**Product**
- A ready-to-fly, two-channel radio-controlled powered glider for beginners.
- It should look like a high-wing light airplane, with a propeller on the nose and wheels.

**Buyer**
- A brand selling online. Broken parts on arrival and after first flights drive its returns.
- 100,000 a year.

**Shipping**
- Arrives fully assembled in a carton of 400 × 310 × 130 mm inside.
- No damage after a 1 m drop in that carton.

**Flight**
- Flying mass at most 40 g.
- Glides at 7 m/s or slower, and climbs at least 1 m/s at full throttle.
- Used outdoors in light wind, over grass and hard ground.
- Takes a 10 g landing, on the wheels or on the nose.

**Power and radio**
- 3.7 V supply, to suit the brand's USB charger.
- 20 minutes a charge at a mean draw of 3.7 W.
- Works with the brand's two-channel 2.4 GHz handset to 100 m.
- A jammed propeller must not burn out the drive.

**Care by the customer**
- The battery, the undercarriage and the nose propeller come off and go back on without tools.

**Cost**
- €6 ex works for the airplane, without handset, charger and carton.

**Maker**
- A toy factory with its own moulding shop and hand assembly.
- Mould cores can move only in straight lines.
- No soldering on the final assembly line.

---

**What 40 grams and 7 m/s ask for**

Mass sets everything else. I aim for 33 g, which weighs 0.32 N. A 10 g landing is then about 3.3 N, either 1.65 N on each wheel or all of it on the nose.

The wing must still glide slowly enough if the airplane reaches 40 g. At 7 m/s the dynamic pressure is 0.5 × 1.225 × 7² = 30 Pa. With a lift coefficient of 0.7, the area needed is 0.39 / (30 × 0.7) = 0.0186 m². A span of 348 mm with a 62 mm root chord gives about 0.0198 m² and leaves 26 mm of carton at each tip.

**Steering with nothing that moves**

The usual layout is a nose motor with a rudder and an elevator. Two small servos add about 4 g, cost money, and hang on hinges and rods that get bent in the post. The motor also sits where the airplane hits the ground.

I use two motors on the wing instead, 114 mm apart. Their sum makes the airplane climb and their difference turns it. A gyro on the receiver damps the yaw. At €6, leaving out the servos decides the matter.

Propellers ahead of the wing would strike an obstacle before the wing does, so they go behind the trailing edge. The price is that the airplane can't be steered with the motors off, and pitch follows the throttle alone.

**Enough thrust from two tiny motors**

I estimate 6.5 g of drag at 7.7 m/s. Climbing at 1 m/s adds 34 × 1 / 7.7 = 4.4 g, so each motor must give about 5.5 g. A 46 mm propeller of 34 mm pitch should give 6.5 g in flight at 23,000 rpm.

That takes about 0.5 mN m. A bought 7 × 16 mm coreless brushed motor makes 0.82 mN m an ampere, so 0.65 A covers it, and 1.2 mN m is there at stall. Its own sintered bushes carry the propeller. Gearing would turn a larger propeller more efficiently, but adds gears and bearings on each side. Brushless motors need a costlier controller each.

The propellers turn opposite ways, so their torques cancel. The thrust line is high and pushes the nose down, so the tailplane's trailing edge is set up 1.5°. The wing has about 6° of dihedral a side, and its incidence falls from 2.5° at the root to under 1° at 14 mm from the tip, so that the root stalls first. Outboard of that, the rear corners droop.

**Foam that bends before it breaks**

Fuselage, wing, tailplane and hatch are expanded polypropylene, steam-moulded at 40 g/l. Polystyrene foam is as light but cracks. The four pieces should take about 10.4 g of beads. At 60 g/l they would take 15.6 g and use up nearly the whole mass allowance, so bead density needs watching in production.

The lifting surfaces keep edges at least about 3.2 mm thick, so that beads fill them, and thin out only at the rounded tips. The fuselage mould parts on the centre plane, with one core drawn down from the belly and one up from the cabin. The wing's motor seats and lead grooves open downward, so one core forms them.

**A nose that gets hit**

The 90 mm nose propeller is there for looks. It idles on a split nylon pin, and its coarse pitch keeps its drag low. Behind the pin is a plate of 18 × 12.6 mm, larger in area than the cell's 20 × 7 mm end, with about 5 mm of foam between them. A blow is spread before it reaches the battery.

The pin's two barbs slope behind as well as in front, by 0.4 mm over a length of 0.6 mm. Square behind, they would have to be pinched with tweezers to let the propeller off. To pass the hub, each half of the pin bends 0.3 mm at 5.2 mm from its root. With a second moment of area of 0.29 mm⁴, and moist nylon at 1,200 MPa, that takes 3 × 1200 × 0.29 × 0.3 / 5.2³ = 2.2 N. At a friction of 0.3, the pull on the hub is 2 × 2.2 × (0.67 + 0.3) / (1 − 0.67 × 0.3) = 5.3 N, and about 12 N while the nylon is dry. Fingers manage both, and 5.3 N is still over 600 times the propeller's weight.

**Battery, radio and wires**

A draw of 3.7 W at 3.7 V is 1 A, so a 350 mAh cell lasts 21 minutes if it gives its full capacity. It lies in the nose, to balance the motors, and is gripped between two foam ribs. A hinged hatch under the chin opens with a fingernail. Access through a removable wing would flex the motor leads at every charge.

The receiver sits in the belly behind a vented cover with two screws. Its slide switch is rated for only 0.3 A, so it works a 5 A transistor that carries the current. A 31 mm aerial, a quarter wave at 2.4 GHz, stands in the hollow cabin. The receiver measures each motor's current and must cut both when one draws over 1.1 A for half a second. A stalled motor draws 1.54 A at 3.7 V, but 1.25 A at 3 V and less when warm or throttled back, so the limit must follow voltage and throttle.

The motor leads lie in grooves under the wing, held in by a strip of clear tape a side, and end in one keyed four-pole plug. No cable crosses a moving joint.

**Legs that spring and snap off**

The gear is one bent 0.8 mm spring-steel wire. On landing, each leg sees 1.65 N at 20.6 mm, or 34 N mm. Over a section modulus of 0.05 mm³ that is about 680 MPa, or 900 MPa inside the bends, against over 2,000 MPa of tensile strength in music wire. On one wheel alone it doubles. A nylon leg of similar stiffness would be about 3 mm thick and weigh twice as much for its length.

The wire's loop snaps over a hook in an ABS belly frame, which spreads the load into the foam and carries the hatch's lugs. I estimate that it lets go at about 15 N.

**Small mouldings at 100,000 a year**

This volume pays for injection moulds. Propellers, wheels, collars and caps are polypropylene, which is tough and light. The nose pin and motor holders are nylon, because they must spring. Frame, cover and hinge leaf are ABS, which glues well and stays stiff. The black windscreen is formed PVC film.

**Building and mending it**

The nose pin, windscreen, tailplane and belly frame are glued to the fuselage. The receiver goes in from below with its supply lead already soldered on the bench. The wing is fitted with its holders and motors, its plug goes down through the open cabin roof, and the wing is glued on. Cell, hatch, gear and propellers follow.

The receiver can be drawn out later through the belly on its slack leads. The motors and drive propellers are handed and can still be swapped by mistake, so the last check is the sense of rotation.

**Check against the brief**

- **Carton:** met. The airplane measures 348 × 275 × 108 mm over its propellers, wheels and fin, the carton 400 × 310 × 130 mm. The 1 m drop is to be tested. Stopping in the 11 mm left below means 1000 / 11 = 91 g, so an insert, not drawn yet, must carry the foam, not the wheels.
- **Flying mass:** met on paper. The aim is 33 g, and the pieces add up to about 34 g of the allowed 40 g, without glue and the receiver's chips.
- **Glide and climb:** to be tested. I estimate 6.2 m/s and just over 1.4 m/s. The level thrust line gives away a little climb.
- **10 g landing:** on both wheels, the gear wire holds by the sum above. If a landing on one bends it for good, it must be thicker. Belly frame, foam, glue and nose are to be tested.
- **3.7 V supply:** met, with a single lithium polymer cell. The brand must say whether its charger fits the PH plug.
- **20 minutes at 3.7 W:** to be tested. The cell's full capacity gives 21 minutes, and the receiver must stop the motors before the cell is quite empty, so the margin is thin and may call for a larger cell.
- **Handset and 100 m range:** to be tested, once the brand has given its radio protocol.
- **Jammed propeller:** to be tested. The hardware is there, but the protection depends on firmware still to be written.
- **Parts changed without tools:** met by layout for cell, gear and nose propeller. By the sum above, the propeller comes off at a pull of 5 to 12 N. The snap forces of gear and propeller are to be tested.
- **Straight cores, no soldering on the line:** met. Only the hatch catch's grooves, about 1 mm deep, hold the belly core; if the foam doesn't give, they must be shallower.
- **Look:** met, with a high wing, a nose propeller and two wheels.
- **Light wind, grass and hard ground:** to be tested. With the airplane level, the nose propeller's tips pass only 7 mm above the ground, so long grass will stop it. Longer legs would clear more.
- **100,000 a year:** to be tested. The moulds suit it, but the hand assembly isn't timed yet.
- **€6:** not costed, which must be done before release. Fixed surfaces, brushed direct drive and snap or press fits serve it.

design.py (build123d, millimetres) builds the pieces and their assembly, and ends with product, the parts list, where each made piece names the folder of its shop programs. Its other words: bodies: what moves as one, the first standing still; joins: how the copies of a body hold; joints: a tree, each at 0 in the pose drawn; holds_by: the pair that keeps a setting, or hand, or load; lifted: off the floor for this move; flexible: thin and springy; rolls: how it runs on the floor; cables: drawn only; order: each copy with the way it comes from, and how far; show: about six seconds of the product at work; along: threaded on before the wire is fixed; yearly: how many are made in a year; spec: the ratings, loads, sizes and flows of such a product; aside: pushed off its place meanwhile; drives: what moves each axis; balances: it walks, flies, swims or balances. Part 1 of 2:

FILE: design.py
"""Y runs from nose to tail, 0 at the wing's leading edge."""

import functools
import math
from bisect import bisect
from itertools import accumulate

from build123d import *


SPAN, LENGTH = 348, 275
DRAFT = 1.0
GLUE = 0.05  # bond line
EPP_DENSITY = 40  # g/l to which the beads of fuselage, wing, tailplane and hatch are expanded; each mould is charged with that

# Fuselage: y, half width, keel, widest line, crown, fullness below and above (2 is an ellipse), degrees that the upper sides lean in
NOSE_Y, NOSE_Z = -57, 52.4
HULL = [
    (NOSE_Y, 4, 48.8, NOSE_Z, 56.2, 2, 2, 0),
    (-56, 7.5, 44.5, 52, 58.2, 2.1, 2.1, 0),
    (-53.5, 11, 40.5, 51, 60.6, 2.3, 2.4, 0),
    (-49, 14.2, 37, 50, 62.6, 2.5, 2.7, 0),
    (-41, 16.9, 34, 49, 64.8, 2.8, 3, 0.5),
    (-30, 18.5, 32.4, 48, 66.5, 2.9, 3.3, 1),
    (-21, 18.8, 31.9, 48, 67.3, 2.9, 3.3, 1.5),
    (-16, 18.7, 31.9, 48, 68.2, 2.9, 3.3, 2),  # foot of the windscreen
    (-9, 18.4, 32, 48, 72, 3, 3.6, 2.5),
    (0, 18, 32.2, 48, 77.4, 3.3, 4.8, 2),
    (10, 17.8, 32.3, 48, 82.5, 3.5, 6.4, 1.5),
    (24, 17.5, 32.3, 48, 84, 3.5, 6.4, 1.5),
    (44, 16.7, 32.4, 48.7, 81.2, 3.5, 5.4, 1.5),
    (62, 15.4, 34.7, 50.5, 76.4, 3, 4.4, 1.5),
    (86, 13, 39.8, 53.5, 70.2, 2.6, 3.2, 1.5),
    (120, 9.8, 46, 57.5, 69, 2.5, 2.7, 1),
    (160, 6.6, 52.4, 61, 68.8, 2.5, 2.7, 0),
    (192, 4.2, 56, 62, 68.8, 2.5, 2.7, 0),
    (200, 3.2, 56.9, 62, 68.6, 2.5, 2.7, 0),
    (203, 1.8, 58, 62, 67.6, 2.4, 2.4, 0),
]

# Sections of wing, tail and blades, at every 15 degrees round the chord from the leading edge: a plate with round edges, and the crest that stands on it
PLATE = (0, 0.7, 0.95, 1, 1, 1, 1, 1, 1, 1, 0.95, 0.7, 0)
CREST = (0, 0.17, 0.48, 0.77, 0.96, 1, 0.92, 0.75, 0.53, 0.31, 0.14, 0.04, 0)
EDGE = 1.6  # half the plate's thickness, the least that foam beads fill

# Wing: x, leading edge y and z, trailing edge y and z, height above and below the chord, half thickness of the edges
CHORD = 62
WING = [
    (0, 0, 77.8, CHORD, 75.1, 5.1, 2.4, EDGE),
    (10, 0, 77.8, CHORD, 75.1, 5.2, 2.4, EDGE),
    (17.5, 0, 78, CHORD, 75.4, 5.5, 2.9, EDGE),
    (22, 0, 78.3, CHORD, 76.1, 5.6, 2, EDGE),
    (27, 0, 78.8, CHORD, 76.8, 5.6, EDGE, EDGE),
    (35, 0, 79.7, CHORD, 77.8, 5.5, EDGE, EDGE),
    (51, 0, 81.5, CHORD, 79.8, 5.3, EDGE, EDGE),
    (67, 0, 83.3, CHORD, 81.8, 5.1, EDGE, EDGE),
    (82, 1, 85, 61.2, 83.7, 4.6, EDGE, EDGE),
    (120, 4.8, 89.4, 58.8, 88.5, 3.5, EDGE, EDGE),
    (150, 7.8, 92.9, 56.8, 92.3, 2.7, EDGE, EDGE),
    (160, 8.8, 94, 56.2, 93.5, 2.5, 1.7, 1.7),
    (165, 9.3, 94.7, 55.9, 92.7, 2.5, 1.9, 1.9),  # the rear corner droops from here
    (168.5, 9.8, 95, 55.6, 90, 2.7, 2.1, 2.1),
    (171.5, 10.6, 95, 55.2, 87.6, 2.7, 2.1, 2.1),
    (173.3, 12, 94.6, 53, 87.5, 2.1, 1.7, 1.7),
    (SPAN / 2, 14.5, 93.9, 49.5, 87.8, 1, 0.9, 0.9),
]

# Tailplane, rows as for the wing; chords. Its section is symmetric, and its trailing edge is raised, so that it holds the nose up against the high thrust line
TAIL_Y, TAIL_Z, TAIL_SET = 157, 62.1, 1.5
TAILPLANE = [(x, y0, 0, y1, 0, half, half) for x, y0, y1, half in [
    (0, TAIL_Y, 199, 1.9), (30, 160.5, 197, 1.9), (58, 164, 195, 1.9), (62.5, 165.3, 194, 1.8), (64.4, 167.3, 192, 1.5), (65, 170, 189, 0.8)]]
TONGUE_Y, TONGUE_END, TONGUE_T = 166, 202.5, 4.8  # the root block that lies in the fuselage's slot
TAIL = Location((0, TAIL_Y, TAIL_Z), (TAIL_SET, 0, 0)) * Pos(0, -TAIL_Y, 0)

# Fin: z, leading and trailing edge y, half thickness
FIN = [(65.8, 112, 201.6, 2.4), (69, 128, 203.2, 2.7), (72, 146, 203.8, 2.7), (76.5, 158.5, 204.6, 2.6), (83, 166, 205.7, 2.4),
       (95, 177, 207.9, 2), (104.5, 186, 209.6, 1.7), (107.3, 189.5, 210, 1.5), (108.3, 193.5, 208.5, 0.8)]

# Windscreen: a formed film on the cabin front, trimmed on three planes
SCREEN_AT, SCREEN_TILT, SCREEN_HEIGHT, SCREEN_BACK, SCREEN_T = (0, -18, 67.7), 15, 13.2, 27, 0.3

# Motors: coreless 716
MOTOR_X, MOTOR_Y, MOTOR_Z = 57, CHORD, 79.8  # the face that the shaft leaves
MOTOR_D, MOTOR_L, MOTOR_CAP, SHAFT_D, SHAFT_L = 7, 16, 2.4, 0.8, 8
HOLDER_R, HOLDER_WALL, HOLDER_END = 4.55, 0.7, 1  # a slit sleeve; only its rim shows
SLIT_W, SLIT_TURN = 4.4, 35  # the slit looks down and outboard, and airs the can
RIBS, RIB_W, RIB_GRIP, BARB_H, STOP_R = 3, 1.4, 0.15, 0.2, 2.4  # straight ribs that the can springs outward by the grip, each with a stop and a barb
HOLDER_L = MOTOR_L + HOLDER_END
SEAT_Y = 40.5  # front wall of the motor's seat
# Fairing ahead of the motor and hump above it, rows as for the fuselage
FAIRING = [(25, 1.5, 80.6, 82, 83, 2, 2, 0), (29, 3.6, 78, 81.8, 83.5, 2, 2, 0), (34, 4.7, 76, 81.5, 83.5, 2, 2, 0), (39, 5.1, 75.1, 81.3, 83.5, 2, 2, 0), (42, 5.1, 75.1, 81.2, 83.5, 2, 2, 0)]
FAIRING_BLEND = 1.5  # into the wing's lower face
HUMP = [(24, 3, 82, 83, 85, 2, 2, 0), (35, 6.5, 81.2, 82.4, 86.9, 2, 2.2, 0), (48, 8, 80.6, 81.4, 87.4, 2, 2.4, 0), (64, 8, 80, 80.5, 87.3, 2, 2.4, 0)]

# Propellers: radius, leading edge across and along the axis, trailing edge likewise, half thicknesses
DRIVE_BLADE = [(0.9, -0.9, 0.8, 0.9, -0.8, 0.7, 0.7), (3, -1.4, 1.2, 1.4, -1.2, 0.65, 0.6), (7, -2.9, 1.85, 2.9, -1.85, 0.55, 0.45), (12, -3.8, 1.65, 3.8, -1.65, 0.45, 0.4),  # pitch 34
               (16, -3.8, 1.3, 3.8, -1.3, 0.4, 0.4), (20, -3.1, 0.85, 3.1, -0.85, 0.4, 0.35), (22.2, -1.9, 0.45, 1.9, -0.45, 0.4, 0.35), (23, -0.7, 0.15, 0.7, -0.15, 0.3, 0.3)]
DRIVE_HUB_D, DRIVE_HUB_L, DRIVE_GAP = 3.2, 6, 3  # gap: motor face to hub
CRUSH_BORE = 0.7  # the circle within three flats that grip a shaft or wire of 0.8
STARBOARD_ANGLE, PORT_ANGLE = 53, 133
# The nose propeller idles: its pitch is coarse, 125, so that it turns slowly and hardly brakes
NOSE_BLADE = [(1.9, -1.9, 1.2, 2.1, -1.2, 0.8, 0.8), (3.5, -2.4, 1.6, 3, -1.8, 0.75, 0.75), (7, -3.5, 2.2, 5.5, -2.9, 0.7, 0.6), (10, -4.5, 2.6, 7.5, -3.7, 0.65, 0.55),
              (12.5, -4.7, 2.7, 7.6, -4, 0.65, 0.55), (18, -4.4, 2.7, 6.7, -4, 0.6, 0.5), (30, -3.8, 2.6, 5, -3.1, 0.55, 0.45), (43, -3.1, 1.6, 3.2, -1.4, 0.45, 0.45),
              (44.6, -2.9, 1.45, 2.9, -1.2, 0.45, 0.45), (45, -2.2, 1.1, 2.2, -0.9, 0.4, 0.4)]
NOSE_HUB_D, NOSE_HUB_L, NOSE_BORE, RECESS_D, RECESS_L, NOSE_ANGLE, END_PLAY = 6.2, 6.2, 3.6, 4.6, 1.3, 1.5, 0.2

# Nose pin: a split peg that the propeller snaps onto, on a bulkhead that spreads a blow over the foam of the nose
PIN_D, PIN_BARB, PIN_HEAD_L, PIN_SLIT, PIN_SLIT_L = 3.4, 0.4, 1.5, 1, 6.5
PIN_BACK_L = 0.6  # the barbs slope over this length behind, and let go at a pull of 5 to 12 N on the hub
SHOULDER_D, SHOULDER_T, SHOULDER_Y = 4.6, 0.9, -58.2  # y: the face that the hub runs against
BULKHEAD_W, BULKHEAD_T, BULKHEAD_R, BULKHEAD_Y, BULKHEAD_Z = 18, 1.4, 4, -50.6, (46, 58.6)  # flat, of more area than the cell's end, and with 5 of foam between them
NOSE_HUB_Y = SHOULDER_Y - END_PLAY - NOSE_HUB_L / 2

# Hatch and cell bay
HATCH_W, BAY_W, BAY_ROOF, BAY_END = 20, 20.5, 50.3, 4
HINGE_Y, HINGE_Z, HINGE_PIN_D, HINGE_PIN_L = -5, 32.6, 1.5, 20  # ISO 8742: the ridges of its middle third, 1.6 across, bite in the leaf
LUG_R, LUG_W, LUG_BORE = 2.5, 2.7, 1.7
LEAF_T, LEAF_L, LEAF_H, BARREL_R = 1.2, 10, 5.5, 1.8
HATCH_OPEN = 132  # it then lies against the gear wire
HATCH_END = HINGE_Y - LUG_R - 0.3
HATCH_STEP = (-29, -24, 39)  # from y to y its inner face drops to this z, and leaves room for the plug and its leads
NAIL_Y, NAIL_H = -53.3, 2.6  # a slot across the nose, behind the propeller, where a fingernail gets onto the hatch's lip
CATCH_Y, CATCH_Z, CATCH_L, CATCH_H = -36, 43.5, 10, 1.3  # a rib on each side of the hatch, steep below, which lets go at 5 N on the lip
CELL_W, CELL_L, CELL_T, CELL_Y, CELL_Z = 20, 32, 7, -44, 50  # 702030 pouch with its protection strip
CELL_PLAY = 1  # along the cell, and under it for swelling
GRIP_Y, GRIP_R, CELL_GRIP = -27, 6, 0.4  # a round rib on each side squeezes the cell so far, and holds it with 5 N
FINGER_W, FINGER_TOP = 16, 62  # room behind the cell for a fingertip, and for the slack of the leads
CELL_SOCKET, CELL_PLUG_HEAD, CELL_SOCKET_AT = (5.9, 4.5, 6), 2, (-4.5, -17, 45)  # PH, 2.0 pitch; the pair lies loose on its leads, and is mated outside the bay
CELL_PITCH, CHANNEL_W = 2, 7  # the socket passes through the channel from the cabin

# Belly frame, receiver and its cover, and the hollow cabin
FRAME_Z, FRAME_T, FRAME_W, FRAME_Y = 33.5, 1, 23, (-2.2, 48)
WINDOW_GAP, RIM_T, RIM_TOP = 0.5, 1.2, 36.5  # the window that the receiver passes through, and the rim that stiffens it
COVER_W, COVER_L, COVER_T = 20, 43.4, 1.2
SCREW_D, SCREW_L, SCREW_HEAD_D, SCREW_PITCH, SCREW_SPACING, PILOT_D, BOSS_D, BOSS_TOP = 1.6, 5, 3, 0.6, 38.2, 1.3, 3.8, 37.8
VENT_L, VENT_W, VENT_Y, VENT_PITCH = 8, 2.4, 22, (8, 11)
BOARD_W, BOARD_L, BOARD_T, BOARD_R, BOARD_Y, BOARD_Z = 18, 32, 0.8, 1, 25.5, 37.2  # z: the side with the parts, which looks down
BOARD_GRIP, LEDGE = 0.4, 1.5  # the cover presses the board so far into its foam ledges
CABIN_PLAN, CABIN_FLOOR = [(12, 8), (12, 38), (9.5, 56)], 42
NOTCH_X, NOTCH_W, NOTCH_H = 14, 5.5, 3.4  # under the wing root, for the motors' leads
KEY_L, KEY_H = 8, 4
SWITCH_AT, LAMP_AT, AERIAL_AT = (0, 13), (-6.6, 13), (2, 9.4)  # on the board, across and along
MOTOR_SOCKET_AT, CELL_PADS_AT = (0, -8.5), (2.1, -13.4)
MOTOR_SOCKET, MOTOR_POLES, MOTOR_PITCH, PLUG_HEAD = (6.75, 3.2, 4.2), 4, 1.25, 1.5  # Molex PicoBlade; one keyed plug for both motors, so that they can't be crossed
SWITCH_BODY, SWITCH_KNOB, SWITCH_KNOB_H, SWITCH_TRAVEL = (9, 3.6, 3.5), 1.5, 2, 2
AERIAL_D, AERIAL_L = 0.5, 31  # a quarter wave at 2.4 GHz
LEAD_D, CELL_LEAD_D, LOOP_Y = 0.6, 1, 53  # AWG 28 and 24; the motors' slack reaches so far aft
GROOVE_FROM, GROOVE_TO, GROOVE_W, GROOVE_DEPTH = (55, 42.3), (1, 29), 1.8, 1
TAPE_X, TAPE_L, TAPE_W, TAPE_R, TAPE_T = 39, 20, 8, 1.5, 0.1

# Landing gear
WIRE_D, WIRE_BEND, GEAR_Y = 0.8, 1.2, 1.5
WHEEL_D, TYRE_W, TYRE_H, WHEEL_X, WHEEL_BORE = 16, 1.8, 2, 26, 1
HUB_D, HUB_IN, HUB_OUT, NECK_D, NECK_L = 4, 1, 1.4, 2.8, 0.7  # the hub reaches so far in and out from the tyre's middle, and ends in a neck
SPOKES, SPOKE_D = 4, 1.3
AXLE_Z = WHEEL_D / 2
ELBOW_X, SHIN, SHIN_LEAN, SPLAY, LOOP_X, LOOP_Z, AXLE_END = 22.8, 5.2, 5, 45, 5.4, 41, 31.2
COLLAR_L, COLLAR_GRIP, CAP_L, CAP_DEPTH, AXLE_PLAY = 2.9, 1.5, 4, 3.1, 0.2  # collar and cap are pressed on, the cap against a feeler
SLOT_W, HOOK_W, HOOK_T, HOOK_GAP, HOOK_BARB, HOOK_SLOPE = 1.4, 4, 1.1, 1, 0.4, 30  # a hook in the wall of the gear's slot snaps under the loop, and lets go at about 15 N


def tan(degrees):
    return math.tan(math.radians(degrees))


def faired(rows, step):
    """Rows at even steps, on curves that pass through the given rows and never overshoot them."""
    gaps = [math.hypot(b[0] - a[0], max(abs(v - u) for u, v in zip(a[1:5], b[1:5]))) for a, b in zip(rows, rows[1:])]
    rates = [[(v - u) / h for u, v in zip(a, b)] for a, b, h in zip(rows, rows[1:], gaps)]
    slopes = [rates[0], *([2 * p * q / (p + q) if p * q > 0 else 0 for p, q in zip(a, b)] for a, b in zip(rates, rates[1:])), rates[-1]]
    run, count, out = [0, *accumulate(gaps)], round(sum(gaps) / step), []
    for i in range(count + 1):
        s = run[-1] * i / count
        k = min(bisect(run, s), len(gaps)) - 1
        t, h = (s - run[k]) / gaps[k], gaps[k]
        out.append(tuple((1 + 2 * t) * (1 - t) ** 2 * a + t * (1 - t) ** 2 * h * p + t * t * (3 - 2 * t) * b + t * t * (t - 1) * h * q
                         for a, b, p, q in zip(rows[k], rows[k + 1], slopes[k], slopes[k + 1])))
    return out


def row_at(rows, station):
    fine = faired(rows, 0.5)
    k = min(max(bisect([r[0] for r in fine], station), 1), len(fine) - 1)
    t = (station - fine[k - 1][0]) / (fine[k][0] - fine[k - 1][0])
    return tuple(a + (b - a) * t for a, b in zip(fine[k - 1], fine[k]))


def bulkhead(y, half, keel, mid, crown, below, above, tumble):
    """A fuselage section: two sides from keel to crown, each leaving the centre plane with draft."""
    fine = []
    for k in range(401):
        turn = math.pi * (k / 400 - 0.5)
        high, power, lean = (crown - mid, above, tumble) if k > 200 else (keel - mid, below, 0)
        rise, out = abs(math.sin(turn)) ** (2 / power), max(math.cos(turn), 0) ** (2 / power) * (0 < k < 400)
        x = (half - tan(lean) * high * rise ** 1.5) * out
        fine.append((x, mid + (high - math.copysign(tan(DRAFT) * x, high)) * rise))
    run = [0, *accumulate(math.dist(a, b) for a, b in zip(fine, fine[1:]))]
    spots = [(bisect(run, s := run[-1] * k / 16) - 1, s) for k in range(1, 16)]
    points = [fine[0], *([a + (b - a) * (s - run[i]) / (run[i + 1] - run[i]) for a, b in zip(fine[i], fine[i + 1])] for i, s in spots), fine[-1]]
    return Wire([Edge.make_spline([(side * x, y, z) for x, z in points], [Vector(way * side, 0, tan(1.5 * DRAFT)) * (run[-1] / 16) for way in (1, -1)],
                                  parameters=list(range(17)), scale=False) for side in (1, -1)])


def profile(height, edge=EDGE):
    """Heights over the chord of one side of a section."""
    plate = math.copysign(min(abs(height), edge), height)
    return [plate * p + (height - plate) * c for p, c in zip(PLATE, CREST)]


def skin_line(row, height):
    """One side of a section, from the leading to the trailing edge."""
    x, y0, z0, y1, z1 = row[:5]
    along, over = [(1 - math.cos(math.pi * k / 12)) / 2 for k in range(13)], profile(height, *row[7:])
    points = [(x, y0 + (y1 - y0) * u, z0 + (z1 - z0) * u + h) for u, h in zip(along, over)]
    return Edge.make_spline(points, [(0, 0, 1.2 * over[1]), (0, 0, -1.2 * over[-2])], parameters=list(range(13)), scale=False)


def panel(rows, step, at=Plane.XY):
    """A wing, fin or blade along X."""
    return Solid.make_loft([at * Wire([skin_line(r, r[5]), skin_line(r, -r[6])]) for r in faired(rows, step)])


def pod(rows, step):
    """A fuselage or fairing along Y."""
    return Solid.make_loft([bulkhead(*r) for r in faired(rows, step)])


def underside(x, y):
    """Height of the wing's lower face."""
    _, y0, z0, y1, z1, _, down, edge = row_at(WING, abs(x))
    u = (y - y0) / (y1 - y0)
    k, part = divmod(math.acos(1 - 2 * u) * 12 / math.pi, 1)
    a, b = profile(down, edge)[int(k):int(k) + 2]
    return z0 + (z1 - z0) * u - a - (b - a) * part


def pocket(width, y0, y1, top, at):
    """Room that a core leaves as it is drawn down out of the belly; it has its sizes at the height given."""
    rim = lambda z: Plane((0, (y0 + y1) / 2, z)) * Wire.make_rect(width + 2 * tan(DRAFT) * (at - z), y1 - y0 + 2 * tan(DRAFT) * (at - z))
    return Solid.make_loft([rim(25), rim(top)], ruled=True)


def across(outline, half, taper):
    """A side outline (y, z) drawn out both ways from the centre plane, shrinking by the taper."""
    sides = [Solid.extrude_taper(Face(Wire.make_polygon([(0, y, z) for y, z in outline])), (way * half, 0, 0), taper) for way in (1, -1)]
    return sides[0].fuse(sides[1])


@functools.cache
def hull():
    return pod(HULL, 4)


@functools.cache
def fuselage_skin():
    upright = Plane((0, 0, 0), x_dir=(0, 0, 1), z_dir=(-1, 0, 0))
    return hull().fuse(panel([(z, y0, 0, y1, 0, t, t) for z, y0, y1, t in FIN], 3, upright))


def saddle():
    """The wing's seat on the cabin roof, crowned for draft."""
    root = WING[0]
    line = skin_line(root, -root[6])
    nose, tail = line @ 0, line @ 1
    outline = Wire([line, *Wire.make_polygon([tail, tail + (0, 8, 20), nose + (0, -3, 17), nose], close=False).edges()])
    reach = 25
    return Solid.make_loft([Pos(x, 0, -tan(0.7 * DRAFT) * abs(x)) * outline for x in (-reach, 0, reach)], ruled=True)


def tail_slot():
    half = (TONGUE_T + GLUE) / 2
    return TAIL * across([(TONGUE_Y, -half), (215, -half), (215, half), (TONGUE_Y, half)], 10, -0.7 * DRAFT)


def catch_ribs(lift=0):
    """The hatch's catch; lifted a little, they are its grooves, which then draw it shut."""
    x, z = HATCH_W / 2, CATCH_Z + lift
    outline = lambda out, z0, z1, length: Plane((x + out, CATCH_Y, (z0 + z1) / 2), x_dir=(0, 1, 0), z_dir=(1, 0, 0)) * Wire.make_rect(length, z1 - z0)
    rib = Solid.make_loft([outline(-0.2, z, z + 4.5, CATCH_L + 2 + 4 * lift), outline(CATCH_H, z + 0.9, z + 1.7, CATCH_L + 4 * lift)], ruled=True)
    return [rib, rib.mirror(Plane.YZ)]


def cell_bay():
    """The hatch's opening. Its roof steps down to the wall behind the bulkhead, and up to the cell's pocket, which has a rib on each side."""
    back, front, rear, top = BULKHEAD_Y + BULKHEAD_T + GLUE, CELL_Y, CELL_Y + CELL_L + CELL_PLAY, CELL_Z + CELL_T
    low, lean, half = BULKHEAD_Z[0], 0.15, lambda z: BAY_W / 2 + tan(0.6 * DRAFT) * (CELL_Z + CELL_T / 2 - z)
    with BuildPart() as bay:
        with BuildSketch(Plane.YZ):
            Polygon((NOSE_Y - 3, 25), (BAY_END + 3 * lean, 25), (BAY_END, CELL_Z), (rear + lean, CELL_Z), (rear, top), (front, top), (front - lean, low),
                    (back + lean / 2, low), (back, BAY_ROOF), (NOSE_Y - 3, BAY_ROOF), align=None)
        extrude(amount=BAY_W, both=True)
        with BuildSketch(Plane.XZ):
            Polygon((-half(20), 20), (half(20), 20), (half(70), 70), (-half(70), 70), align=None)
        extrude(amount=-NOSE_Y + 5, both=True, mode=Mode.INTERSECT)
        with Locations((0, GRIP_Y, CELL_Z)), GridLocations(CELL_W + 2 * (GRIP_R - CELL_GRIP), 0, 2, 1):
            add(turned([(0, -0.5), (GRIP_R - 0.9, -0.5), (GRIP_R - 0.03, 1.5), (GRIP_R + 0.05, CELL_T + 1), (0, CELL_T + 1)]), mode=Mode.SUBTRACT)
    return bay.part


def pin_seat():
    """The slot that the nose pin's bulkhead is glued into from below, and the bed of its stem."""
    def rim(z, grown):
        return Plane((0, BULKHEAD_Y + BULKHEAD_T / 2, z)) * Wire.make_rect(BULKHEAD_W + 2 * grown, BULKHEAD_T + 2 * grown)
    slot, r = Solid.make_loft([rim(BAY_ROOF - 0.5, GLUE + 0.06), rim(BULKHEAD_Z[1] + GLUE, GLUE - 0.03)], ruled=True), PIN_D / 2 + GLUE
    with BuildPart() as seat:
        add(slot)
        fillet(seat.edges().filter_by(Axis.Y).group_by(Axis.Z)[-1], BULKHEAD_R)
        with BuildSketch(Plane((0, BULKHEAD_Y + 0.2, NOSE_Z), x_dir=(1, 0, 0), z_dir=(0, -1, 0))):
            Circle(r)
            Polygon((-r, 0), (-r - 0.1, -4), (r + 0.1, -4), (r, 0), align=None)
        extrude(amount=BULKHEAD_Y - NOSE_Y + 3)
    return seat.part


def belly_rooms():
    """Bay, seat of the nose pin, room for a finger, lead channel, seats of frame and receiver, and the well up into the cabin"""
    cell_end, board_y0, board_y1 = CELL_Y + CELL_L, BOARD_Y - BOARD_L / 2, BOARD_Y + BOARD_L / 2
    rim = WINDOW_GAP + RIM_T + 0.1
    return [
        cell_bay(),
        pin_seat(),
        pocket(FINGER_W, cell_end - 1, BAY_END - 0.3, FINGER_TOP, FINGER_TOP),
        pocket(CHANNEL_W, cell_end + 2, board_y0 + LEDGE + 2, FINGER_TOP - 0.5, FINGER_TOP),
        pocket(FRAME_W + 2 * GLUE, FRAME_Y[0] - GLUE, FRAME_Y[1] + GLUE, FRAME_Z + FRAME_T + GLUE, FRAME_Z + FRAME_T),
        pocket(BOARD_W + 2 * rim, GEAR_Y, board_y1 + rim, RIM_TOP + GLUE, RIM_TOP),
        pocket(BOSS_D + 0.4, GEAR_Y, BOARD_Y + (SCREW_SPACING + BOSS_D) / 2 + 0.2, BOSS_TOP + 0.2, BOSS_TOP),
        pocket(BOARD_W + 0.2, board_y0 - 0.1, board_y1 + 0.1, BOARD_Z + BOARD_T - BOARD_GRIP, BOARD_Z),
        pocket(BOARD_W - 2 * LEDGE, board_y0 + LEDGE, board_y1 - LEDGE, CABIN_FLOOR + 0.5, BOARD_Z),
        *catch_ribs(0.1),
    ]


def cabin_plan(grown):
    """The cabin's mouth under the wing, with its walls moved out by so much."""
    (x0, y0), (x1, y1), (x2, y2) = CABIN_PLAN
    right = [(x0 + grown, y0 - grown), (x1 + grown, y1), (x2 + grown, y2 + grown)]
    outline = Face(Wire.make_polygon([*right, *[(-x, y) for x, y in right[::-1]]]))
    return outline.fillet_2d(3 + grown, outline.vertices())


def cabin_rooms():
    """Room that a core leaves as it is drawn up through the wing's seat: the cabin, and the notches for the motors' leads"""
    mouth, top, lead = underside(0, CHORD / 2), 120, groove_point(NOTCH_X)
    cabin = [Pos(0, 0, z) * cabin_plan(tan(DRAFT) * (z - mouth)).outer_wire() for z in (CABIN_FLOOR, top)]
    notch = [Plane((0, lead.Y, z)) * Wire.make_rect(50 + 2 * tan(DRAFT) * (z - lead.Z), NOTCH_W + 2 * tan(DRAFT) * (z - lead.Z)) for z in (lead.Z - NOTCH_H, top)]
    return [Solid.make_loft(cabin, ruled=True), Solid.make_loft(notch, ruled=True)]


def nail_slot():
    return across([(NOSE_Y - 3, BAY_ROOF - 0.1), (NAIL_Y, BAY_ROOF - 0.1), (NAIL_Y, BAY_ROOF + NAIL_H), (NOSE_Y - 3, BAY_ROOF + NAIL_H)], 15, -0.7 * DRAFT)


def make_fuselage():
    with BuildPart() as fuselage:
        add(fuselage_skin())
        add([saddle(), tail_slot(), nail_slot()], mode=Mode.SUBTRACT)
        add(belly_rooms(), mode=Mode.SUBTRACT)
        add(cabin_rooms(), mode=Mode.SUBTRACT)
    return fuselage.part


def hatch_blank():
    """From the front: the lip, a trough under the bulkhead, the pad that backs the cell, the step for the leads, and the rebate for the leaf."""
    (y0, y1, step), lip, trough, pad = HATCH_STEP, BULKHEAD_Y - 0.4, BULKHEAD_Z[0] - 0.3, CELL_Z - CELL_PLAY
    rebate_y, rebate_z = HINGE_Y - LEAF_L - GLUE, HINGE_Z + LEAF_T + GLUE
    return across([(NOSE_Y - 3, BAY_ROOF), (lip, BAY_ROOF), (lip, trough), (CELL_Y + 0.3, trough), (CELL_Y + 1.8, pad), (y0, pad), (y1, step), (HATCH_END, step),
                   (HATCH_END, rebate_z), (rebate_y, rebate_z), (rebate_y, 28), (NOSE_Y - 3, 28)], HATCH_W / 2, 0.7 * DRAFT)


def make_hatch():
    with BuildPart() as hatch:
        add(hull())
        add(hatch_blank(), mode=Mode.INTERSECT)
        add(catch_ribs())
    return hatch.part


SCREEN = Location(SCREEN_AT, (-SCREEN_TILT, 0, 0))


def make_windscreen():
    rows = [r for r in faired(HULL, 4) if -34 < r[0] < 34]
    grown = []
    for before, (y, half, keel, mid, crown, *form), after in zip(rows, rows[1:], rows[2:]):
        slope = (after[4] - before[4]) / (after[0] - before[0])
        grown.append(bulkhead(y, half + SCREEN_T, keel - SCREEN_T, mid, crown + SCREEN_T * math.hypot(1, slope), *form))
    with BuildPart() as screen:
        with Locations((0, SCREEN_BACK, 0)):
            Box(50, SCREEN_BACK + 6, SCREEN_HEIGHT, align=(Align.CENTER, Align.MAX, Align.MIN))
        add(SCREEN.inverse() * Solid.make_loft(grown), mode=Mode.INTERSECT)
        add(SCREEN.inverse() * hull(), mode=Mode.SUBTRACT)
    return screen.part


def groove_point(x):
    (x0, y0), (x1, y1) = GROOVE_FROM, GROOVE_TO
    y = y0 + (y1 - y0) * (x - x0) / (x1 - x0)
    return Vector(x, y, underside(x, y))


def lead_groove():
    """Takes one motor's two leads."""
    half, stations = GROOVE_W / 2, (GROOVE_TO[0], 10, 17.5, 22, 27, 40, GROOVE_FROM[0])
    notch = [(0, -half - 0.3, -7), (0, half + 0.3, -7), (0, half, GROOVE_DEPTH), (0, -half, GROOVE_DEPTH)]
    return Solid.make_loft([Wire.make_polygon([groove_point(x) + corner for corner in notch]) for x in stations], ruled=True)


def motor_seat():
    """Open below and behind; the step at the holder's front takes the thrust, and the leads turn ahead of it"""
    with BuildPart() as seat:
        for r, y in ((MOTOR_D / 2 + 0.2, SEAT_Y), (HOLDER_R + GLUE, MOTOR_Y - HOLDER_L - GLUE)):
            with BuildSketch(Plane((MOTOR_X, y, MOTOR_Z), x_dir=(1, 0, 0), z_dir=(0, -1, tan(DRAFT)))):
                Circle(r)
                Polygon((-r, 0), (-r - 0.3, -9), (r + 0.3, -9), (r, 0), align=None)
            extrude(amount=MOTOR_Y + 3 - y, dir=(0, 1, 0))
    return seat.part


@functools.cache
def wing_half():
    with BuildPart() as half:
        add(panel(WING, 3))
        add((Pos(MOTOR_X, 0, 0) * pod(FAIRING, 2)).split(Plane((0, SEAT_Y - 0.2, MOTOR_Z), z_dir=(0, -1, tan(4)))))
        on_skin = lambda p: 0 < p.Y < SEAT_Y - 1 and abs(p.X - MOTOR_X) < 2 * HOLDER_R and abs(p.Z - underside(p.X, p.Y)) < 0.15
        fillet(half.edges().filter_by(lambda edge: on_skin(edge @ 0.4) and on_skin(edge @ 0.6)), FAIRING_BLEND)
        add((Pos(MOTOR_X, 0, 0) * pod(HUMP, 3)).split(Plane((0, CHORD - 0.4, 80), z_dir=(0, -1, -tan(4)))))
        add([motor_seat(), lead_groove()], mode=Mode.SUBTRACT)
    return half.part


def make_wing():
    half_width, front = CABIN_PLAN[0]
    roof = underside(0, front + KEY_L / 2)
    with BuildPart() as wing:
        add(wing_half())
        mirror(about=Plane.YZ)
        with BuildSketch(Plane.XY.offset(roof + 1.5)):  # key in the cabin's mouth
            with Locations((0, front + KEY_L / 2)):
                RectangleRounded(2 * half_width, KEY_L, 3)
        extrude(amount=-KEY_H - 1.5, taper=2 * DRAFT)
    return wing.part


def make_tailplane():
    width = lambda y: row_at(HULL, y)[1]
    with BuildPart() as tailplane:
        add(panel(TAILPLANE, 2.5))
        mirror(about=Plane.YZ)
        with BuildSketch() as notch:  # straddles the tail boom
            Polygon((-width(150), 150), (width(150), 150), (width(TONGUE_Y), TONGUE_Y + 1), (-width(TONGUE_Y), TONGUE_Y + 1), align=None)
        extrude(notch.sketch, amount=5, both=True, taper=-2 * DRAFT, mode=Mode.SUBTRACT)
        with BuildSketch(Plane.XY.offset(0.2)) as tongue:
            right = [(width(TONGUE_Y) + 0.3, TONGUE_Y + GLUE), (width(200), 200), (width(TONGUE_END), TONGUE_END)]
            Polygon(*right, *[(-x, y) for x, y in right[::-1]], align=None)
        extrude(tongue.sketch, amount=TONGUE_T / 2 - 0.2, taper=2 * DRAFT)
        extrude(tongue.sketch, amount=-TONGUE_T / 2 - 0.2, taper=2 * DRAFT)
    return tailplane.part


def crush_bore(depth):
    """A three-sided hole with a lead-in, down from z = 0. The steel crushes its flats into the corners, and doesn't stretch the hub."""
    with BuildPart() as bore:
        with BuildSketch() as section:
            RegularPolygon(CRUSH_BORE / 2, 3, major_radius=False)
            fillet(section.vertices(), 0.15)
        extrude(amount=-depth)
        Cone(0.2, CRUSH_BORE, 0.5, align=(Align.CENTER, Align.CENTER, Align.MAX))
    return bore.part


def make_starboard_propeller():
    """Turns clockwise as seen from the nose; +z points forward, to the motor."""
    blade = panel(DRIVE_BLADE, 1)
    with BuildPart() as propeller:
        Cylinder(DRIVE_HUB_D / 2, DRIVE_HUB_L)
        fillet(propeller.edges().filter_by(GeomType.CIRCLE).sort_by(Axis.Z)[0], 1)
        with PolarLocations(0, 2):
            add(blade)
        with Locations((0, 0, DRIVE_HUB_L / 2)):
            add(crush_bore(SHAFT_L - DRIVE_GAP), mode=Mode.SUBTRACT)
    return propeller.part


def make_port_propeller():
    with BuildPart() as propeller:
        add(make_starboard_propeller())
        mirror(about=Plane.XZ, mode=Mode.REPLACE)
    return propeller.part


def make_nose_propeller():
    blade = panel(NOSE_BLADE, 1.2)
    with BuildPart() as propeller:
        with BuildSketch():
            Circle(NOSE_HUB_D / 2)
        extrude(amount=NOSE_HUB_L / 2, both=True, taper=0.6 * DRAFT)
        fillet(propeller.faces().filter_by(Plane.XY).edges(), 0.2)
        with PolarLocations(0, 2):
            add(blade)
        with Locations((0, 0, NOSE_HUB_L / 2)):
            CounterBoreHole(NOSE_BORE / 2, RECESS_D / 2, RECESS_L, NOSE_HUB_L)
        chamfer(propeller.edges().filter_by(GeomType.CIRCLE).group_by(Axis.Z)[0].sort_by(SortBy.RADIUS)[0], 0.2)
    return propeller.part


def turned(outline):
    """A round piece about Z from its half section (radius, z)."""
    with BuildPart() as piece:
        with BuildSketch(Plane.XZ):
            Polygon(*outline, align=None)
        revolve(axis=Axis.Z)
    return piece.part


def make_nose_pin():
    """About the propeller's axis, in the airplane's y. The two barbs are the stem's own round, set out by PIN_BARB, so that they close to its size.
    Behind, that round moves out gradually, so that a pull on the hub closes them."""
    neck = NOSE_HUB_Y - NOSE_HUB_L / 2 + RECESS_L - END_PLAY
    ahead, (z0, z1) = lambda y: Plane.XZ.offset(-y), BULKHEAD_Z
    with BuildPart() as pin:
        with BuildSketch(Plane.YZ), Locations((BULKHEAD_Y, z0 - NOSE_Z)):
            Rectangle(BULKHEAD_T, z1 - z0, align=Align.MIN)
        extrude(amount=BULKHEAD_W / 2, both=True, taper=0.55 * DRAFT)
        fillet(pin.edges().filter_by(Axis.Y).group_by(Axis.X)[0].sort_by(Axis.Z)[-1:] + pin.edges().filter_by(Axis.Y).group_by(Axis.X)[-1].sort_by(Axis.Z)[-1:], BULKHEAD_R)
        with BuildSketch(ahead(BULKHEAD_Y + BULKHEAD_T / 2)):
            Circle(PIN_D / 2)
        extrude(amount=BULKHEAD_Y + BULKHEAD_T / 2 - neck)
        with BuildSketch(ahead(SHOULDER_Y + SHOULDER_T)):
            Circle(SHOULDER_D / 2)
        extrude(amount=SHOULDER_T)
        for way in (1, -1):  # the slope behind each barb
            arc = Edge.make_three_point_arc((-PIN_D / 2, neck, 0), (0, neck, way * PIN_D / 2), (PIN_D / 2, neck, 0))
            half = Wire([arc, Edge.make_line(arc @ 1, arc @ 0)])
            add(Solid.make_loft([half, Pos(0, -PIN_BACK_L, way * PIN_BARB) * half], ruled=True))
        with BuildSketch(ahead(neck - PIN_BACK_L)):  # lead-in
            SlotOverall(PIN_D + 2 * PIN_BARB, PIN_D, rotation=90)
        extrude(amount=PIN_HEAD_L - PIN_BACK_L, taper=28)
        with BuildSketch(Plane.YZ), Locations((neck - PIN_HEAD_L, 0)):
            SlotOverall(2 * PIN_SLIT_L, PIN_SLIT)
        extrude(amount=PIN_D, both=True, mode=Mode.SUBTRACT)
    return pin.part


def holder_slit():
    with BuildPart() as slit:
        with BuildSketch(Plane.XY.offset(-HOLDER_L)), Locations((0, HOLDER_R)):
            Rectangle(SLIT_W, HOLDER_R)
        extrude(amount=HOLDER_L + HOLDER_END, taper=-0.55 * DRAFT)
    return slit.part


def make_motor_holder():
    """The motor is pushed in from behind, past the barbs, until its face lies at z = 0. Its thrust bears on the stops at the front."""
    bore, crest, taper = HOLDER_R - HOLDER_WALL, MOTOR_D / 2 - RIB_GRIP, (HOLDER_L + HOLDER_END) * tan(0.55 * DRAFT)
    with BuildPart() as holder:
        with BuildSketch(Plane.XZ):
            Polygon((bore - taper, -HOLDER_L), (HOLDER_R - taper, -HOLDER_L), (HOLDER_R, HOLDER_END), (bore, HOLDER_END), align=None)
        revolve(axis=Axis.Z)
        for k in range(RIBS):
            with BuildSketch(Plane.XZ.rotated((0, 0, 360 * k / RIBS - 90))):
                Polygon((STOP_R, -HOLDER_L), (bore + 0.1, -HOLDER_L), (bore + 0.1, HOLDER_END), (crest + 0.3, HOLDER_END), (crest - BARB_H, 0.4), (crest - BARB_H, 0.2),
                        (crest, 0), (crest, -MOTOR_L), (STOP_R + 0.1, -MOTOR_L), align=None)
            extrude(amount=RIB_W / 2, both=True)
        add(holder_slit(), mode=Mode.SUBTRACT)
    return holder.part


def make_motor_can():
    """Steel can, with the magnet and two sintered bushes on its inner tube."""
    r, bush, end = MOTOR_D / 2, SHAFT_D / 2 + 0.02, MOTOR_CAP - MOTOR_L
    return turned([(bush, 0), (r - 0.3, 0), (r, -0.3), (r, end), (r - 0.4, end), (r - 0.4, -0.6), (2.2, -0.6), (2.2, -11), (bush, -11), (bush, -9.5), (0.7, -9.5), (0.7, -1.5), (bush, -1.5)])


def make_motor_cap():
    """End cap with the brushes."""
    r, end = MOTOR_D / 2, MOTOR_CAP - MOTOR_L
    return turned([(0, -MOTOR_L), (r - 0.3, -MOTOR_L), (r, 0.3 - MOTOR_L), (r, end), (r - 0.4, end), (r - 0.4, end + 0.6), (0.85, end + 0.6), (0.85, end - 1.1), (0, end - 1.1)])


def make_motor_shaft():
    return turned([(0, SHAFT_L), (SHAFT_D / 2 - 0.1, SHAFT_L), (SHAFT_D / 2, SHAFT_L - 0.15), (SHAFT_D / 2, -14.6), (0, -14.6)])


def make_motor_winding():
    """Cup winding on its disc, with the commutator."""
    r = SHAFT_D / 2
    return turned([(r, -11.1), (1, -11.1), (1, -11.5), (2.45, -11.5), (2.45, -1.2), (2.9, -1.2), (2.9, -12.4), (0.8, -12.4), (0.8, -14.4), (r, -14.4)])


KNEE = (ELBOW_X - SHIN * tan(SHIN_LEAN), AXLE_Z + SHIN)
HIP = (LOOP_X, KNEE[1] + (KNEE[0] - LOOP_X) / tan(SPLAY))
LEG = [(AXLE_END, AXLE_Z), (ELBOW_X, AXLE_Z), KNEE, HIP, (LOOP_X, LOOP_Z)]
GEAR_CORNERS = [(-x, z) for x, z in LEG] + LEG[::-1]


def make_gear_wire():
    with BuildPart() as wire:
        with BuildLine(Plane.XZ) as path:
            FilletPolyline(*GEAR_CORNERS, radius=WIRE_BEND)
        with BuildSketch(Plane((-AXLE_END, 0, AXLE_Z), z_dir=(1, 0, 0))):
            Circle(WIRE_D / 2)
        sweep(path=path.line)
    return wire.part


def make_wheel():
    """+z points outboard."""
    bore, hub, neck = WHEEL_BORE / 2, HUB_D / 2, NECK_D / 2
    with BuildPart() as wheel:
        with BuildSketch(Plane.XZ):
            with Locations((WHEEL_D / 2 - TYRE_H / 2, 0)):
                RectangleRounded(TYRE_H, TYRE_W, TYRE_W / 2 - 0.01)
            Polygon((bore + 0.3, -HUB_IN), (hub - 0.2, -HUB_IN), (hub, 0.2 - HUB_IN), (hub, HUB_OUT - 0.3), (hub - 0.3, HUB_OUT), (neck, HUB_OUT),
                    (neck - 0.1, HUB_OUT + NECK_L), (bore, HUB_OUT + NECK_L), (bore, 0.3 - HUB_IN), align=None)
        revolve(axis=Axis.Z)
        with PolarLocations((WHEEL_D - TYRE_H) / 4 + 0.6, SPOKES, 45):
            Cylinder(SPOKE_D / 2, (WHEEL_D - TYRE_H) / 2 - 1.2, rotation=(0, 90, 0))
    return wheel.part


def make_axle_collar():
    """Pressed along the axle onto the wire's elbow, which lies in its slot and keys it; it gives the wheel a flat face, at z = 0."""
    with BuildPart() as collar:
        Cylinder(HUB_D / 2, COLLAR_L, align=(Align.CENTER, Align.CENTER, Align.MAX))
        fillet(collar.edges().filter_by(GeomType.CIRCLE).sort_by(Axis.Z)[0], 1)
        with Locations(Plane((0, 0, -COLLAR_GRIP), x_dir=(0, 1, 0), z_dir=(0, 0, -1))):
            add(crush_bore(COLLAR_GRIP), mode=Mode.SUBTRACT)
        with BuildSketch(Plane.XY.offset(-COLLAR_GRIP)):
            Circle(CRUSH_BORE)
        extrude(amount=-COLLAR_L, mode=Mode.SUBTRACT)
        with BuildSketch(Plane.XY.offset(0.2 - COLLAR_GRIP)), Locations((0, HUB_D / 2)):
            Rectangle(WHEEL_BORE, HUB_D)
        extrude(amount=-COLLAR_L, mode=Mode.SUBTRACT)
    return collar.part


CAP_X = WHEEL_X + HUB_OUT + NECK_L + AXLE_PLAY


def make_axle_cap():
    with BuildPart() as cap:
        Cylinder(HUB_D / 2, CAP_L, align=(Align.CENTER, Align.CENTER, Align.MIN))
        fillet(cap.edges().filter_by(GeomType.CIRCLE).sort_by(Axis.Z)[-1], 1.3)
        chamfer(cap.edges().filter_by(GeomType.CIRCLE).sort_by(Axis.Z)[0], 0.4)
        with Locations(Plane.XY.reverse()):
            add(crush_bore(CAP_DEPTH), mode=Mode.SUBTRACT)
    return cap.part


SCREW_PLACES = [(0, BOARD_Y + way * SCREW_SPACING / 2) for way in (-1, 1)]


HOOK_Y = GEAR_Y - WIRE_D / 2 + HOOK_BARB  # the barb's tip, on the sloping face that the loop's underside rests on
HOOK_Z = LOOP_Z + (GEAR_Y - HOOK_Y) * tan(HOOK_SLOPE) - WIRE_D / 2 * math.hypot(1, tan(HOOK_SLOPE))


def hook_window(floor, back):
    """Room that is open to the top in the middle of the gear's tower, from its front to y = back."""
    with BuildPart() as window:
        with BuildSketch(Plane.XY.offset(floor)), Locations((0, back)):
            Rectangle(HOOK_W + 2 * HOOK_GAP, 4, align=(Align.CENTER, Align.MAX))
        extrude(amount=10, taper=-0.6 * DRAFT)
    return window.part


def make_belly_frame():
    """Carries the hatch's lugs, the tower that the gear wire is pushed into, and the window and bosses for the receiver. Only the lugs show."""
    y0, y1 = FRAME_Y
    top, loop = FRAME_Z + FRAME_T, 2 * LOOP_X + WIRE_D - 0.06
    window = Vector(BOARD_W, BOARD_L) + (2 * WINDOW_GAP, 2 * WINDOW_GAP)
    with BuildPart() as frame:
        with BuildSketch(Plane.XY.offset(FRAME_Z)), Locations((0, (y0 + y1) / 2)):
            RectangleRounded(FRAME_W, y1 - y0, 1)
        extrude(amount=FRAME_T)
        with BuildSketch(Plane.XY.offset(top)), Locations((0, BOARD_Y)):
            RectangleRounded(window.X + 2 * RIM_T + 0.1, window.Y + 2 * RIM_T + 0.1, BOARD_R + RIM_T)
        extrude(amount=RIM_TOP - top, taper=0.6 * DRAFT)
        with BuildSketch(Plane.XY.offset(top)), Locations(*SCREW_PLACES):
            Circle(BOSS_D / 2 + 0.1)
        extrude(amount=BOSS_TOP - top, taper=0.6 * DRAFT)
        fillet([e for wire in frame.faces().filter_by(Plane.XY.offset(top)).filter_by_position(Axis.Z, top, top)[0].inner_wires() for e in wire.edges()], 0.3)
        with BuildSketch(Plane.XY.offset(RIM_TOP)), Locations((0, BOARD_Y)):
            RectangleRounded(window.X, window.Y, BOARD_R)
        extrude(amount=FRAME_Z - RIM_TOP, taper=-0.6 * DRAFT, mode=Mode.SUBTRACT)
        with Locations(Plane.XY.offset(FRAME_Z).reverse()), Locations(*[(x, -y) for x, y in SCREW_PLACES]):
            CounterSinkHole(PILOT_D / 2, SCREW_D / 2 + 0.1, BOSS_TOP - FRAME_Z, 90)
        with BuildSketch(Plane.XY.offset(top)):
            with Locations((0, GEAR_Y)):
                RectangleRounded(loop + 2.6, 3.8, 1)
        extrude(amount=LOOP_Z + WIRE_D / 2 + 1.2 - top, taper=0.6 * DRAFT)
        fillet(frame.edges(Select.LAST).group_by(Axis.Z)[0], 0.5)
        for z, width in ((FRAME_Z, WIRE_D + 0.32), (LOOP_Z + WIRE_D / 2, WIRE_D + 0.15)):  # the slot's ends grip the loop's two legs
            with BuildSketch(Plane.XY.offset(z)), Locations((0, GEAR_Y)):
                SlotOverall(loop, width)
        loft(mode=Mode.SUBTRACT)
        with BuildSketch(Plane.XY.offset(FRAME_Z)), Locations((0, GEAR_Y)):  # wider between them, for a stiff core
            RectangleRounded(loop - 3.5, SLOT_W, 0.4)
        extrude(amount=LOOP_Z + WIRE_D / 2 - FRAME_Z, taper=0.6 * DRAFT, mode=Mode.SUBTRACT)
        add([hook_window(top, GEAR_Y - SLOT_W / 2 + 0.1), hook_window(HOOK_Z, GEAR_Y + SLOT_W / 2)], mode=Mode.SUBTRACT)
        with BuildSketch(Plane.YZ):  # the hook
            root, crest = GEAR_Y - SLOT_W / 2 + 0.01, HOOK_Z + 0.7 * tan(HOOK_SLOPE)
            Polygon((root - HOOK_T - 0.3, top), (root, top), (root + 0.06, HOOK_Z - 1.5), (HOOK_Y - 0.01, HOOK_Z - 0.2), (HOOK_Y, HOOK_Z), (HOOK_Y - 0.7, crest),
                    (root - HOOK_T + 0.15, crest), (root - HOOK_T, top + 0.3), align=None)
        extrude(amount=HOOK_W / 2, both=True)
        with BuildSketch(Plane.XY.offset(FRAME_Z)):  # lead-in
            with Locations((0, GEAR_Y)):
                SlotOverall(loop + 1, WIRE_D + 1.2)
        extrude(amount=0.5, taper=45, mode=Mode.SUBTRACT)
        for x in (-HATCH_W / 2, HATCH_W / 2 - LUG_W):
            with BuildSketch(Plane.YZ.offset(x)):
                with Locations((HINGE_Y, HINGE_Z)):
                    Circle(LUG_R)
                Polygon((HINGE_Y, HINGE_Z - LUG_R), (HINGE_Y + 1.2, HINGE_Z - LUG_R), (y0 + 1.5, FRAME_Z), (y0 + 1.5, top), (HINGE_Y + 1.2, HINGE_Z + LUG_R), (HINGE_Y, HINGE_Z + LUG_R), align=None)
                with Locations((HINGE_Y, HINGE_Z)):
                    Circle(LUG_BORE / 2, mode=Mode.SUBTRACT)
            extrude(amount=LUG_W)
    return frame.part


def make_receiver_cover():
    """A vented tray whose rim bears on the board's edge, with a slot for the switch and a hole for the lamp"""
    with BuildPart() as cover:
        with BuildSketch(Plane.XY.offset(FRAME_Z)), Locations((0, BOARD_Y)):
            RectangleRounded(COVER_W, COVER_L, 3)
        extrude(amount=-COVER_T)
        chamfer(cover.edges().group_by(Axis.Z)[0], 0.4)
        with BuildSketch(Plane.XY.offset(FRAME_Z)), Locations((0, BOARD_Y)):
            RectangleRounded(BOARD_W + WINDOW_GAP + 0.1, BOARD_L + WINDOW_GAP + 0.1, BOARD_R)
        extrude(amount=BOARD_Z - FRAME_Z, taper=0.6 * DRAFT)
        fillet(cover.edges(Select.LAST).group_by(Axis.Z)[0], 0.3)
        with BuildSketch(Plane.XY.offset(BOARD_Z)), Locations((0, BOARD_Y)):
            RectangleRounded(BOARD_W + WINDOW_GAP - 2 * RIM_T, BOARD_L + WINDOW_GAP - 2 * RIM_T, 0.6)
        extrude(amount=FRAME_Z - BOARD_Z - 0.1, taper=0.6 * DRAFT, mode=Mode.SUBTRACT)
        fillet(cover.edges(Select.LAST).group_by(Axis.Z)[0], 0.4)
        with BuildSketch(Plane.XY.offset(FRAME_Z)):
            with Locations((0, VENT_Y)), GridLocations(*VENT_PITCH, 2, 2):
                SlotOverall(VENT_L, VENT_W, rotation=90)
            with Locations((0, BOARD_Y + SWITCH_AT[1])):
                RectangleRounded(SWITCH_KNOB + SWITCH_TRAVEL + 2.5, SWITCH_KNOB + 2, 0.8)
            with Locations((-LAMP_AT[0], BOARD_Y + LAMP_AT[1])):
                Circle(1.2)
        extrude(amount=-COVER_T, mode=Mode.SUBTRACT)
        with Locations(Plane.XY.offset(FRAME_Z - COVER_T).reverse()), Locations(*[(x, -y) for x, y in SCREW_PLACES]):
            CounterSinkHole(SCREW_D / 2 + 0.1, SCREW_HEAD_D / 2 + 0.2, COVER_T, 90)
    return cover.part


def make_cover_screw():
    """The head's face lies at z = 0.2, on the cone that starts from its rim at z = 0."""
    r, head = SCREW_D / 2, SCREW_HEAD_D / 2
    with BuildPart() as screw:
        add(turned([(0, 0.2), (head, 0.2), (head, 0), (r, r - head), (r, 0.6 - SCREW_L), (r - 0.3, 0.2 - SCREW_L), (0, 0.2 - SCREW_L)]))
        with BuildSketch(Plane.XY.offset(0.2)):  # cross recess
            Rectangle(1.6, 0.4)
            Rectangle(0.4, 1.6)
        extrude(amount=-0.8, mode=Mode.SUBTRACT)
    return screw.part


def make_hinge_leaf():
    """About the hinge's axis: a barrel, a tongue under the hatch and a flange on its rear face.."""
    half, back = HATCH_W / 2 - LUG_W - 0.2, HATCH_END - HINGE_Y + GLUE
    with BuildPart() as leaf:
        with BuildSketch(Plane.YZ):
            Polygon((0, 0), (0, LEAF_T), (back + LEAF_T, LEAF_T), (back + LEAF_T, LEAF_H), (back, LEAF_H), (back, LEAF_T), (-LEAF_L, LEAF_T), (-LEAF_L, 0), align=None)
        extrude(amount=half, both=True, taper=0.55 * DRAFT)
        with BuildSketch(Plane.YZ):
            Circle(BARREL_R)
        extrude(amount=half, both=True, taper=0.55 * DRAFT)
        with Locations(Plane.YZ.offset(half), Plane.YZ.offset(-half).reverse()):
            CounterSinkHole(HINGE_PIN_D / 2 - 0.007, HINGE_PIN_D / 2 + 0.2, 2 * half, 90)
    return leaf.part


def make_hinge_pin():
    with BuildPart() as pin:
        Cylinder(HINGE_PIN_D / 2, HINGE_PIN_L)
        chamfer(pin.edges().filter_by(GeomType.CIRCLE), 0.2)
    return pin.part


def make_lead_tape():
    with BuildPart() as tape:
        with BuildSketch():
            RectangleRounded(TAPE_L, TAPE_W, TAPE_R)
        extrude(amount=TAPE_T)
    return tape.part


def make_receiver():
    """The bare board; +z is the side with the surface-mounted parts."""
    with BuildPart() as board:
        with BuildSketch():
            RectangleRounded(BOARD_W, BOARD_L, BOARD_R)
            with Locations(MOTOR_SOCKET_AT), GridLocations(MOTOR_PITCH, 0, MOTOR_POLES, 1):
                Circle(0.25, mode=Mode.SUBTRACT)
            with Locations((0, CELL_PADS_AT[1])), GridLocations(2 * CELL_PADS_AT[0], 0, 2, 1):
                Circle(0.425, mode=Mode.SUBTRACT)
            with Locations(AERIAL_AT):
                Circle(0.3, mode=Mode.SUBTRACT)
        extrude(amount=BOARD_T)
    return board.part


STANDING = (Align.CENTER, Align.CENTER, Align.MIN)


def make_switch_body():
    with BuildPart() as body:
        Box(*SWITCH_BODY, align=STANDING)
        with Locations((0, 0, 1.5)):
            Box(SWITCH_KNOB + SWITCH_TRAVEL + 2.5, 2.6, 1.5, align=STANDING, mode=Mode.SUBTRACT)
            Box(SWITCH_KNOB + SWITCH_TRAVEL, SWITCH_KNOB + 0.1, 3, align=STANDING, mode=Mode.SUBTRACT)
    return body.part

def make_switch_slider():
    with BuildPart() as slider:
        with Locations((0, 0, 1.55)):
            Box(SWITCH_KNOB + 2.4, 2.5, 1.4, align=STANDING)
            Box(SWITCH_KNOB, SWITCH_KNOB, SWITCH_BODY[2] + SWITCH_KNOB_H - 1.55, align=STANDING)
    return slider.part


def socket(size, wall, floor):
    """A housing with its mouth at +z, and a slot for the plug's key."""
    w, d, h = size
    with BuildPart() as housing:
        Box(w, d, h, align=STANDING)
        with Locations((0, 0, floor)):
            Box(w - 2 * wall, d - 2 * wall, h, align=STANDING, mode=Mode.SUBTRACT)
        with Locations((0, d / 2, floor + 1)):
            Box(w / 4, d / 2, h, align=STANDING, mode=Mode.SUBTRACT)
    return housing.part


def plug(size, wall, floor, head):
    """The keyed plug, as it sits in that housing."""
    w, d, h = size
    with BuildPart() as body:
        with Locations((0, 0, floor)):
            Box(w - 2 * wall + 0.04, d - 2 * wall + 0.04, h - floor, align=STANDING)
        chamfer(body.edges().group_by(Axis.Z)[0], 0.3)
        with Locations((0, d / 4, floor + 1.2)):
            Box(w / 4 - 0.1, d / 2, h - floor - 1.2, align=STANDING)
        with Locations((0, 0, h)):
            Box(w, d, head, align=STANDING)
    return body.part


def make_motor_socket():
    with BuildPart() as header:
        add(socket(MOTOR_SOCKET, 0.5, 1))
        with GridLocations(MOTOR_PITCH, 0, MOTOR_POLES, 1):
            Cylinder(0.2, BOARD_T + 1, align=(Align.CENTER, Align.CENTER, Align.MAX))
    return header.part


def make_motor_plug():
    return plug(MOTOR_SOCKET, 0.5, 1, PLUG_HEAD)


def make_cell_socket():
    return socket(CELL_SOCKET, 0.55, 1.2)


def make_cell_plug():
    return plug(CELL_SOCKET, 0.55, 1.2, CELL_PLUG_HEAD)


def make_aerial():
    with BuildPart() as aerial:
        Cylinder(AERIAL_D / 2, AERIAL_L + BOARD_T + 0.5, align=STANDING)
    return aerial.part


def make_cell():
    with BuildPart() as cell:
        Box(CELL_W, CELL_L, CELL_T, align=(Align.CENTER, Align.MIN, Align.MIN))
        fillet(cell.edges().filter_by(Axis.Y), 1.5)
        chamfer(cell.faces().filter_by(Axis.Y).edges(), 0.6)
    return cell.part


# Places
SIDES = (-1, 1)  # starboard, port
FORWARD, AFT = Rot(90, 0, 0), Rot(-90, 0, 0)
UP, DOWN, AHEAD, ASTERN = [0, 0, 1], [0, 0, -1], [0, -1, 0], [0, 1, 0]
DRIVE_HUB_Y = MOTOR_Y + DRIVE_GAP + DRIVE_HUB_L / 2
BOARD_BACK = BOARD_Z + BOARD_T
RECEIVER = Pos(0, BOARD_Y, BOARD_BACK) * Rot(0, 180, 0)
SWITCH = RECEIVER * Pos(*SWITCH_AT, BOARD_T)
CELL_JACK = Pos(CELL_SOCKET_AT) * AFT
MOTORS = [Pos(side * MOTOR_X, MOTOR_Y, MOTOR_Z) * AFT for side in SIDES]
MOTOR_JACK = Pos(0, BOARD_Y + MOTOR_SOCKET_AT[1], BOARD_BACK)


def on_axles(x):
    return [Location(Plane((side * x, GEAR_Y, AXLE_Z), x_dir=(0, side, 0), z_dir=(side, 0, 0))) for side in SIDES]


def over_groove(side):
    """The tape's place, flat on the wing's lower face."""
    flip = lambda p: Vector(side * p.X, p.Y, p.Z)
    middle = groove_point(TAPE_X)
    along = flip(groove_point(TAPE_X + 8) - groove_point(TAPE_X - 8))
    chordwise = Vector(0, 6, underside(TAPE_X, middle.Y + 3) - underside(TAPE_X, middle.Y - 3))
    return Location(Plane(flip(middle) - (0, 0, 0.02), x_dir=along, z_dir=chordwise.cross(along) * side))


def motor_lead(side, way):
    """From the end cap, along the groove, and to the plug in a loop that lets the receiver be drawn out; way: -1 is plus, to the inner pole, and 1 minus."""
    off, cap = way * (LEAD_D / 2 + 0.05), MOTOR_Y - MOTOR_L
    sunk = lambda x: groove_point(x) + (0, off, GROOVE_DEPTH / 2)
    jack = Vector(MOTOR_PITCH + way * MOTOR_PITCH / 2, BOARD_Y + MOTOR_SOCKET_AT[1], BOARD_BACK + MOTOR_SOCKET[2] + PLUG_HEAD)
    route = [(Vector(MOTOR_X - way, cap, MOTOR_Z), (0, -1, 0)),
             *[(sunk(x), sunk(x - 1) - sunk(x + 1)) for x in (53, 40, 27, 22, 17.5, 12)],
             (sunk(7) + (off, 2, -5), (0, 0.6, -0.8)), (Vector(7 + off, LOOP_Y, 60), (0, 0, -1)),
             (Vector(7 + off, LOOP_Y - 8, 46), (0, -1, 0)), (jack + (0, 4, 5), (0, -1, 0)), (jack + (0, 0, 1), (0, 0, -1)), (jack, (0, 0, -1))]
    flip = lambda p: [side * Vector(p).X, Vector(p).Y, Vector(p).Z]
    return [["frame", flip(at), flip(Vector(heading).normalized())] for at, heading in route]


def cell_lead(way):
    """35 long: from the cell's protection strip, in a loop through the finger's room, into its plug; way: 1 is plus."""
    x, y, z = CELL_SOCKET_AT
    x, end, level, r = x + way * CELL_PITCH / 2, CELL_Y + CELL_L, CELL_Z + CELL_T / 2, 4.5
    bend = BAY_END - 2 - r
    route = [((end, level), ASTERN), ((bend, level + r), ASTERN), ((bend + r, level), DOWN), ((bend + r, z + r), DOWN), ((bend, z), AHEAD), ((y + CELL_SOCKET[2] + CELL_PLUG_HEAD, z), AHEAD)]
    return [["frame", [x, *at], heading] for at, heading in route]


def supply_lead(way):
    """85 long: from the loose socket round through the bay, aft through the channel, and in a loop down to its pad on the receiver; way: 1 is plus.
    Drawn out, it reaches 50 beyond the belly, or lets the receiver come clear."""
    x, y, z = CELL_SOCKET_AT
    off, pad_x, pad_y, top, r = way * CELL_PITCH / 2, -way * CELL_PADS_AT[0], BOARD_Y + CELL_PADS_AT[1], FINGER_TOP - 2.5, 4
    route = [((x + off, y, z), AHEAD), ((0, y + x + off, z), [1, 0, 0]), ((-x - off, y, z), ASTERN), ((-x - off, -2 * r, z), ASTERN), ((-x - off, -r, z + r), UP),
             ((2 - off, -r, top - r), UP), ((1.5 - off, 0, top), ASTERN), ((pad_x, pad_y + r, top), ASTERN), ((pad_x, pad_y + 2 * r, top - r), DOWN),
             ((pad_x, pad_y + r, top - 2 * r), AHEAD), ((pad_x, pad_y, top - 3 * r), DOWN), ((pad_x, pad_y, BOARD_BACK), DOWN)]
    return [["frame", list(at), heading] for at, heading in route]
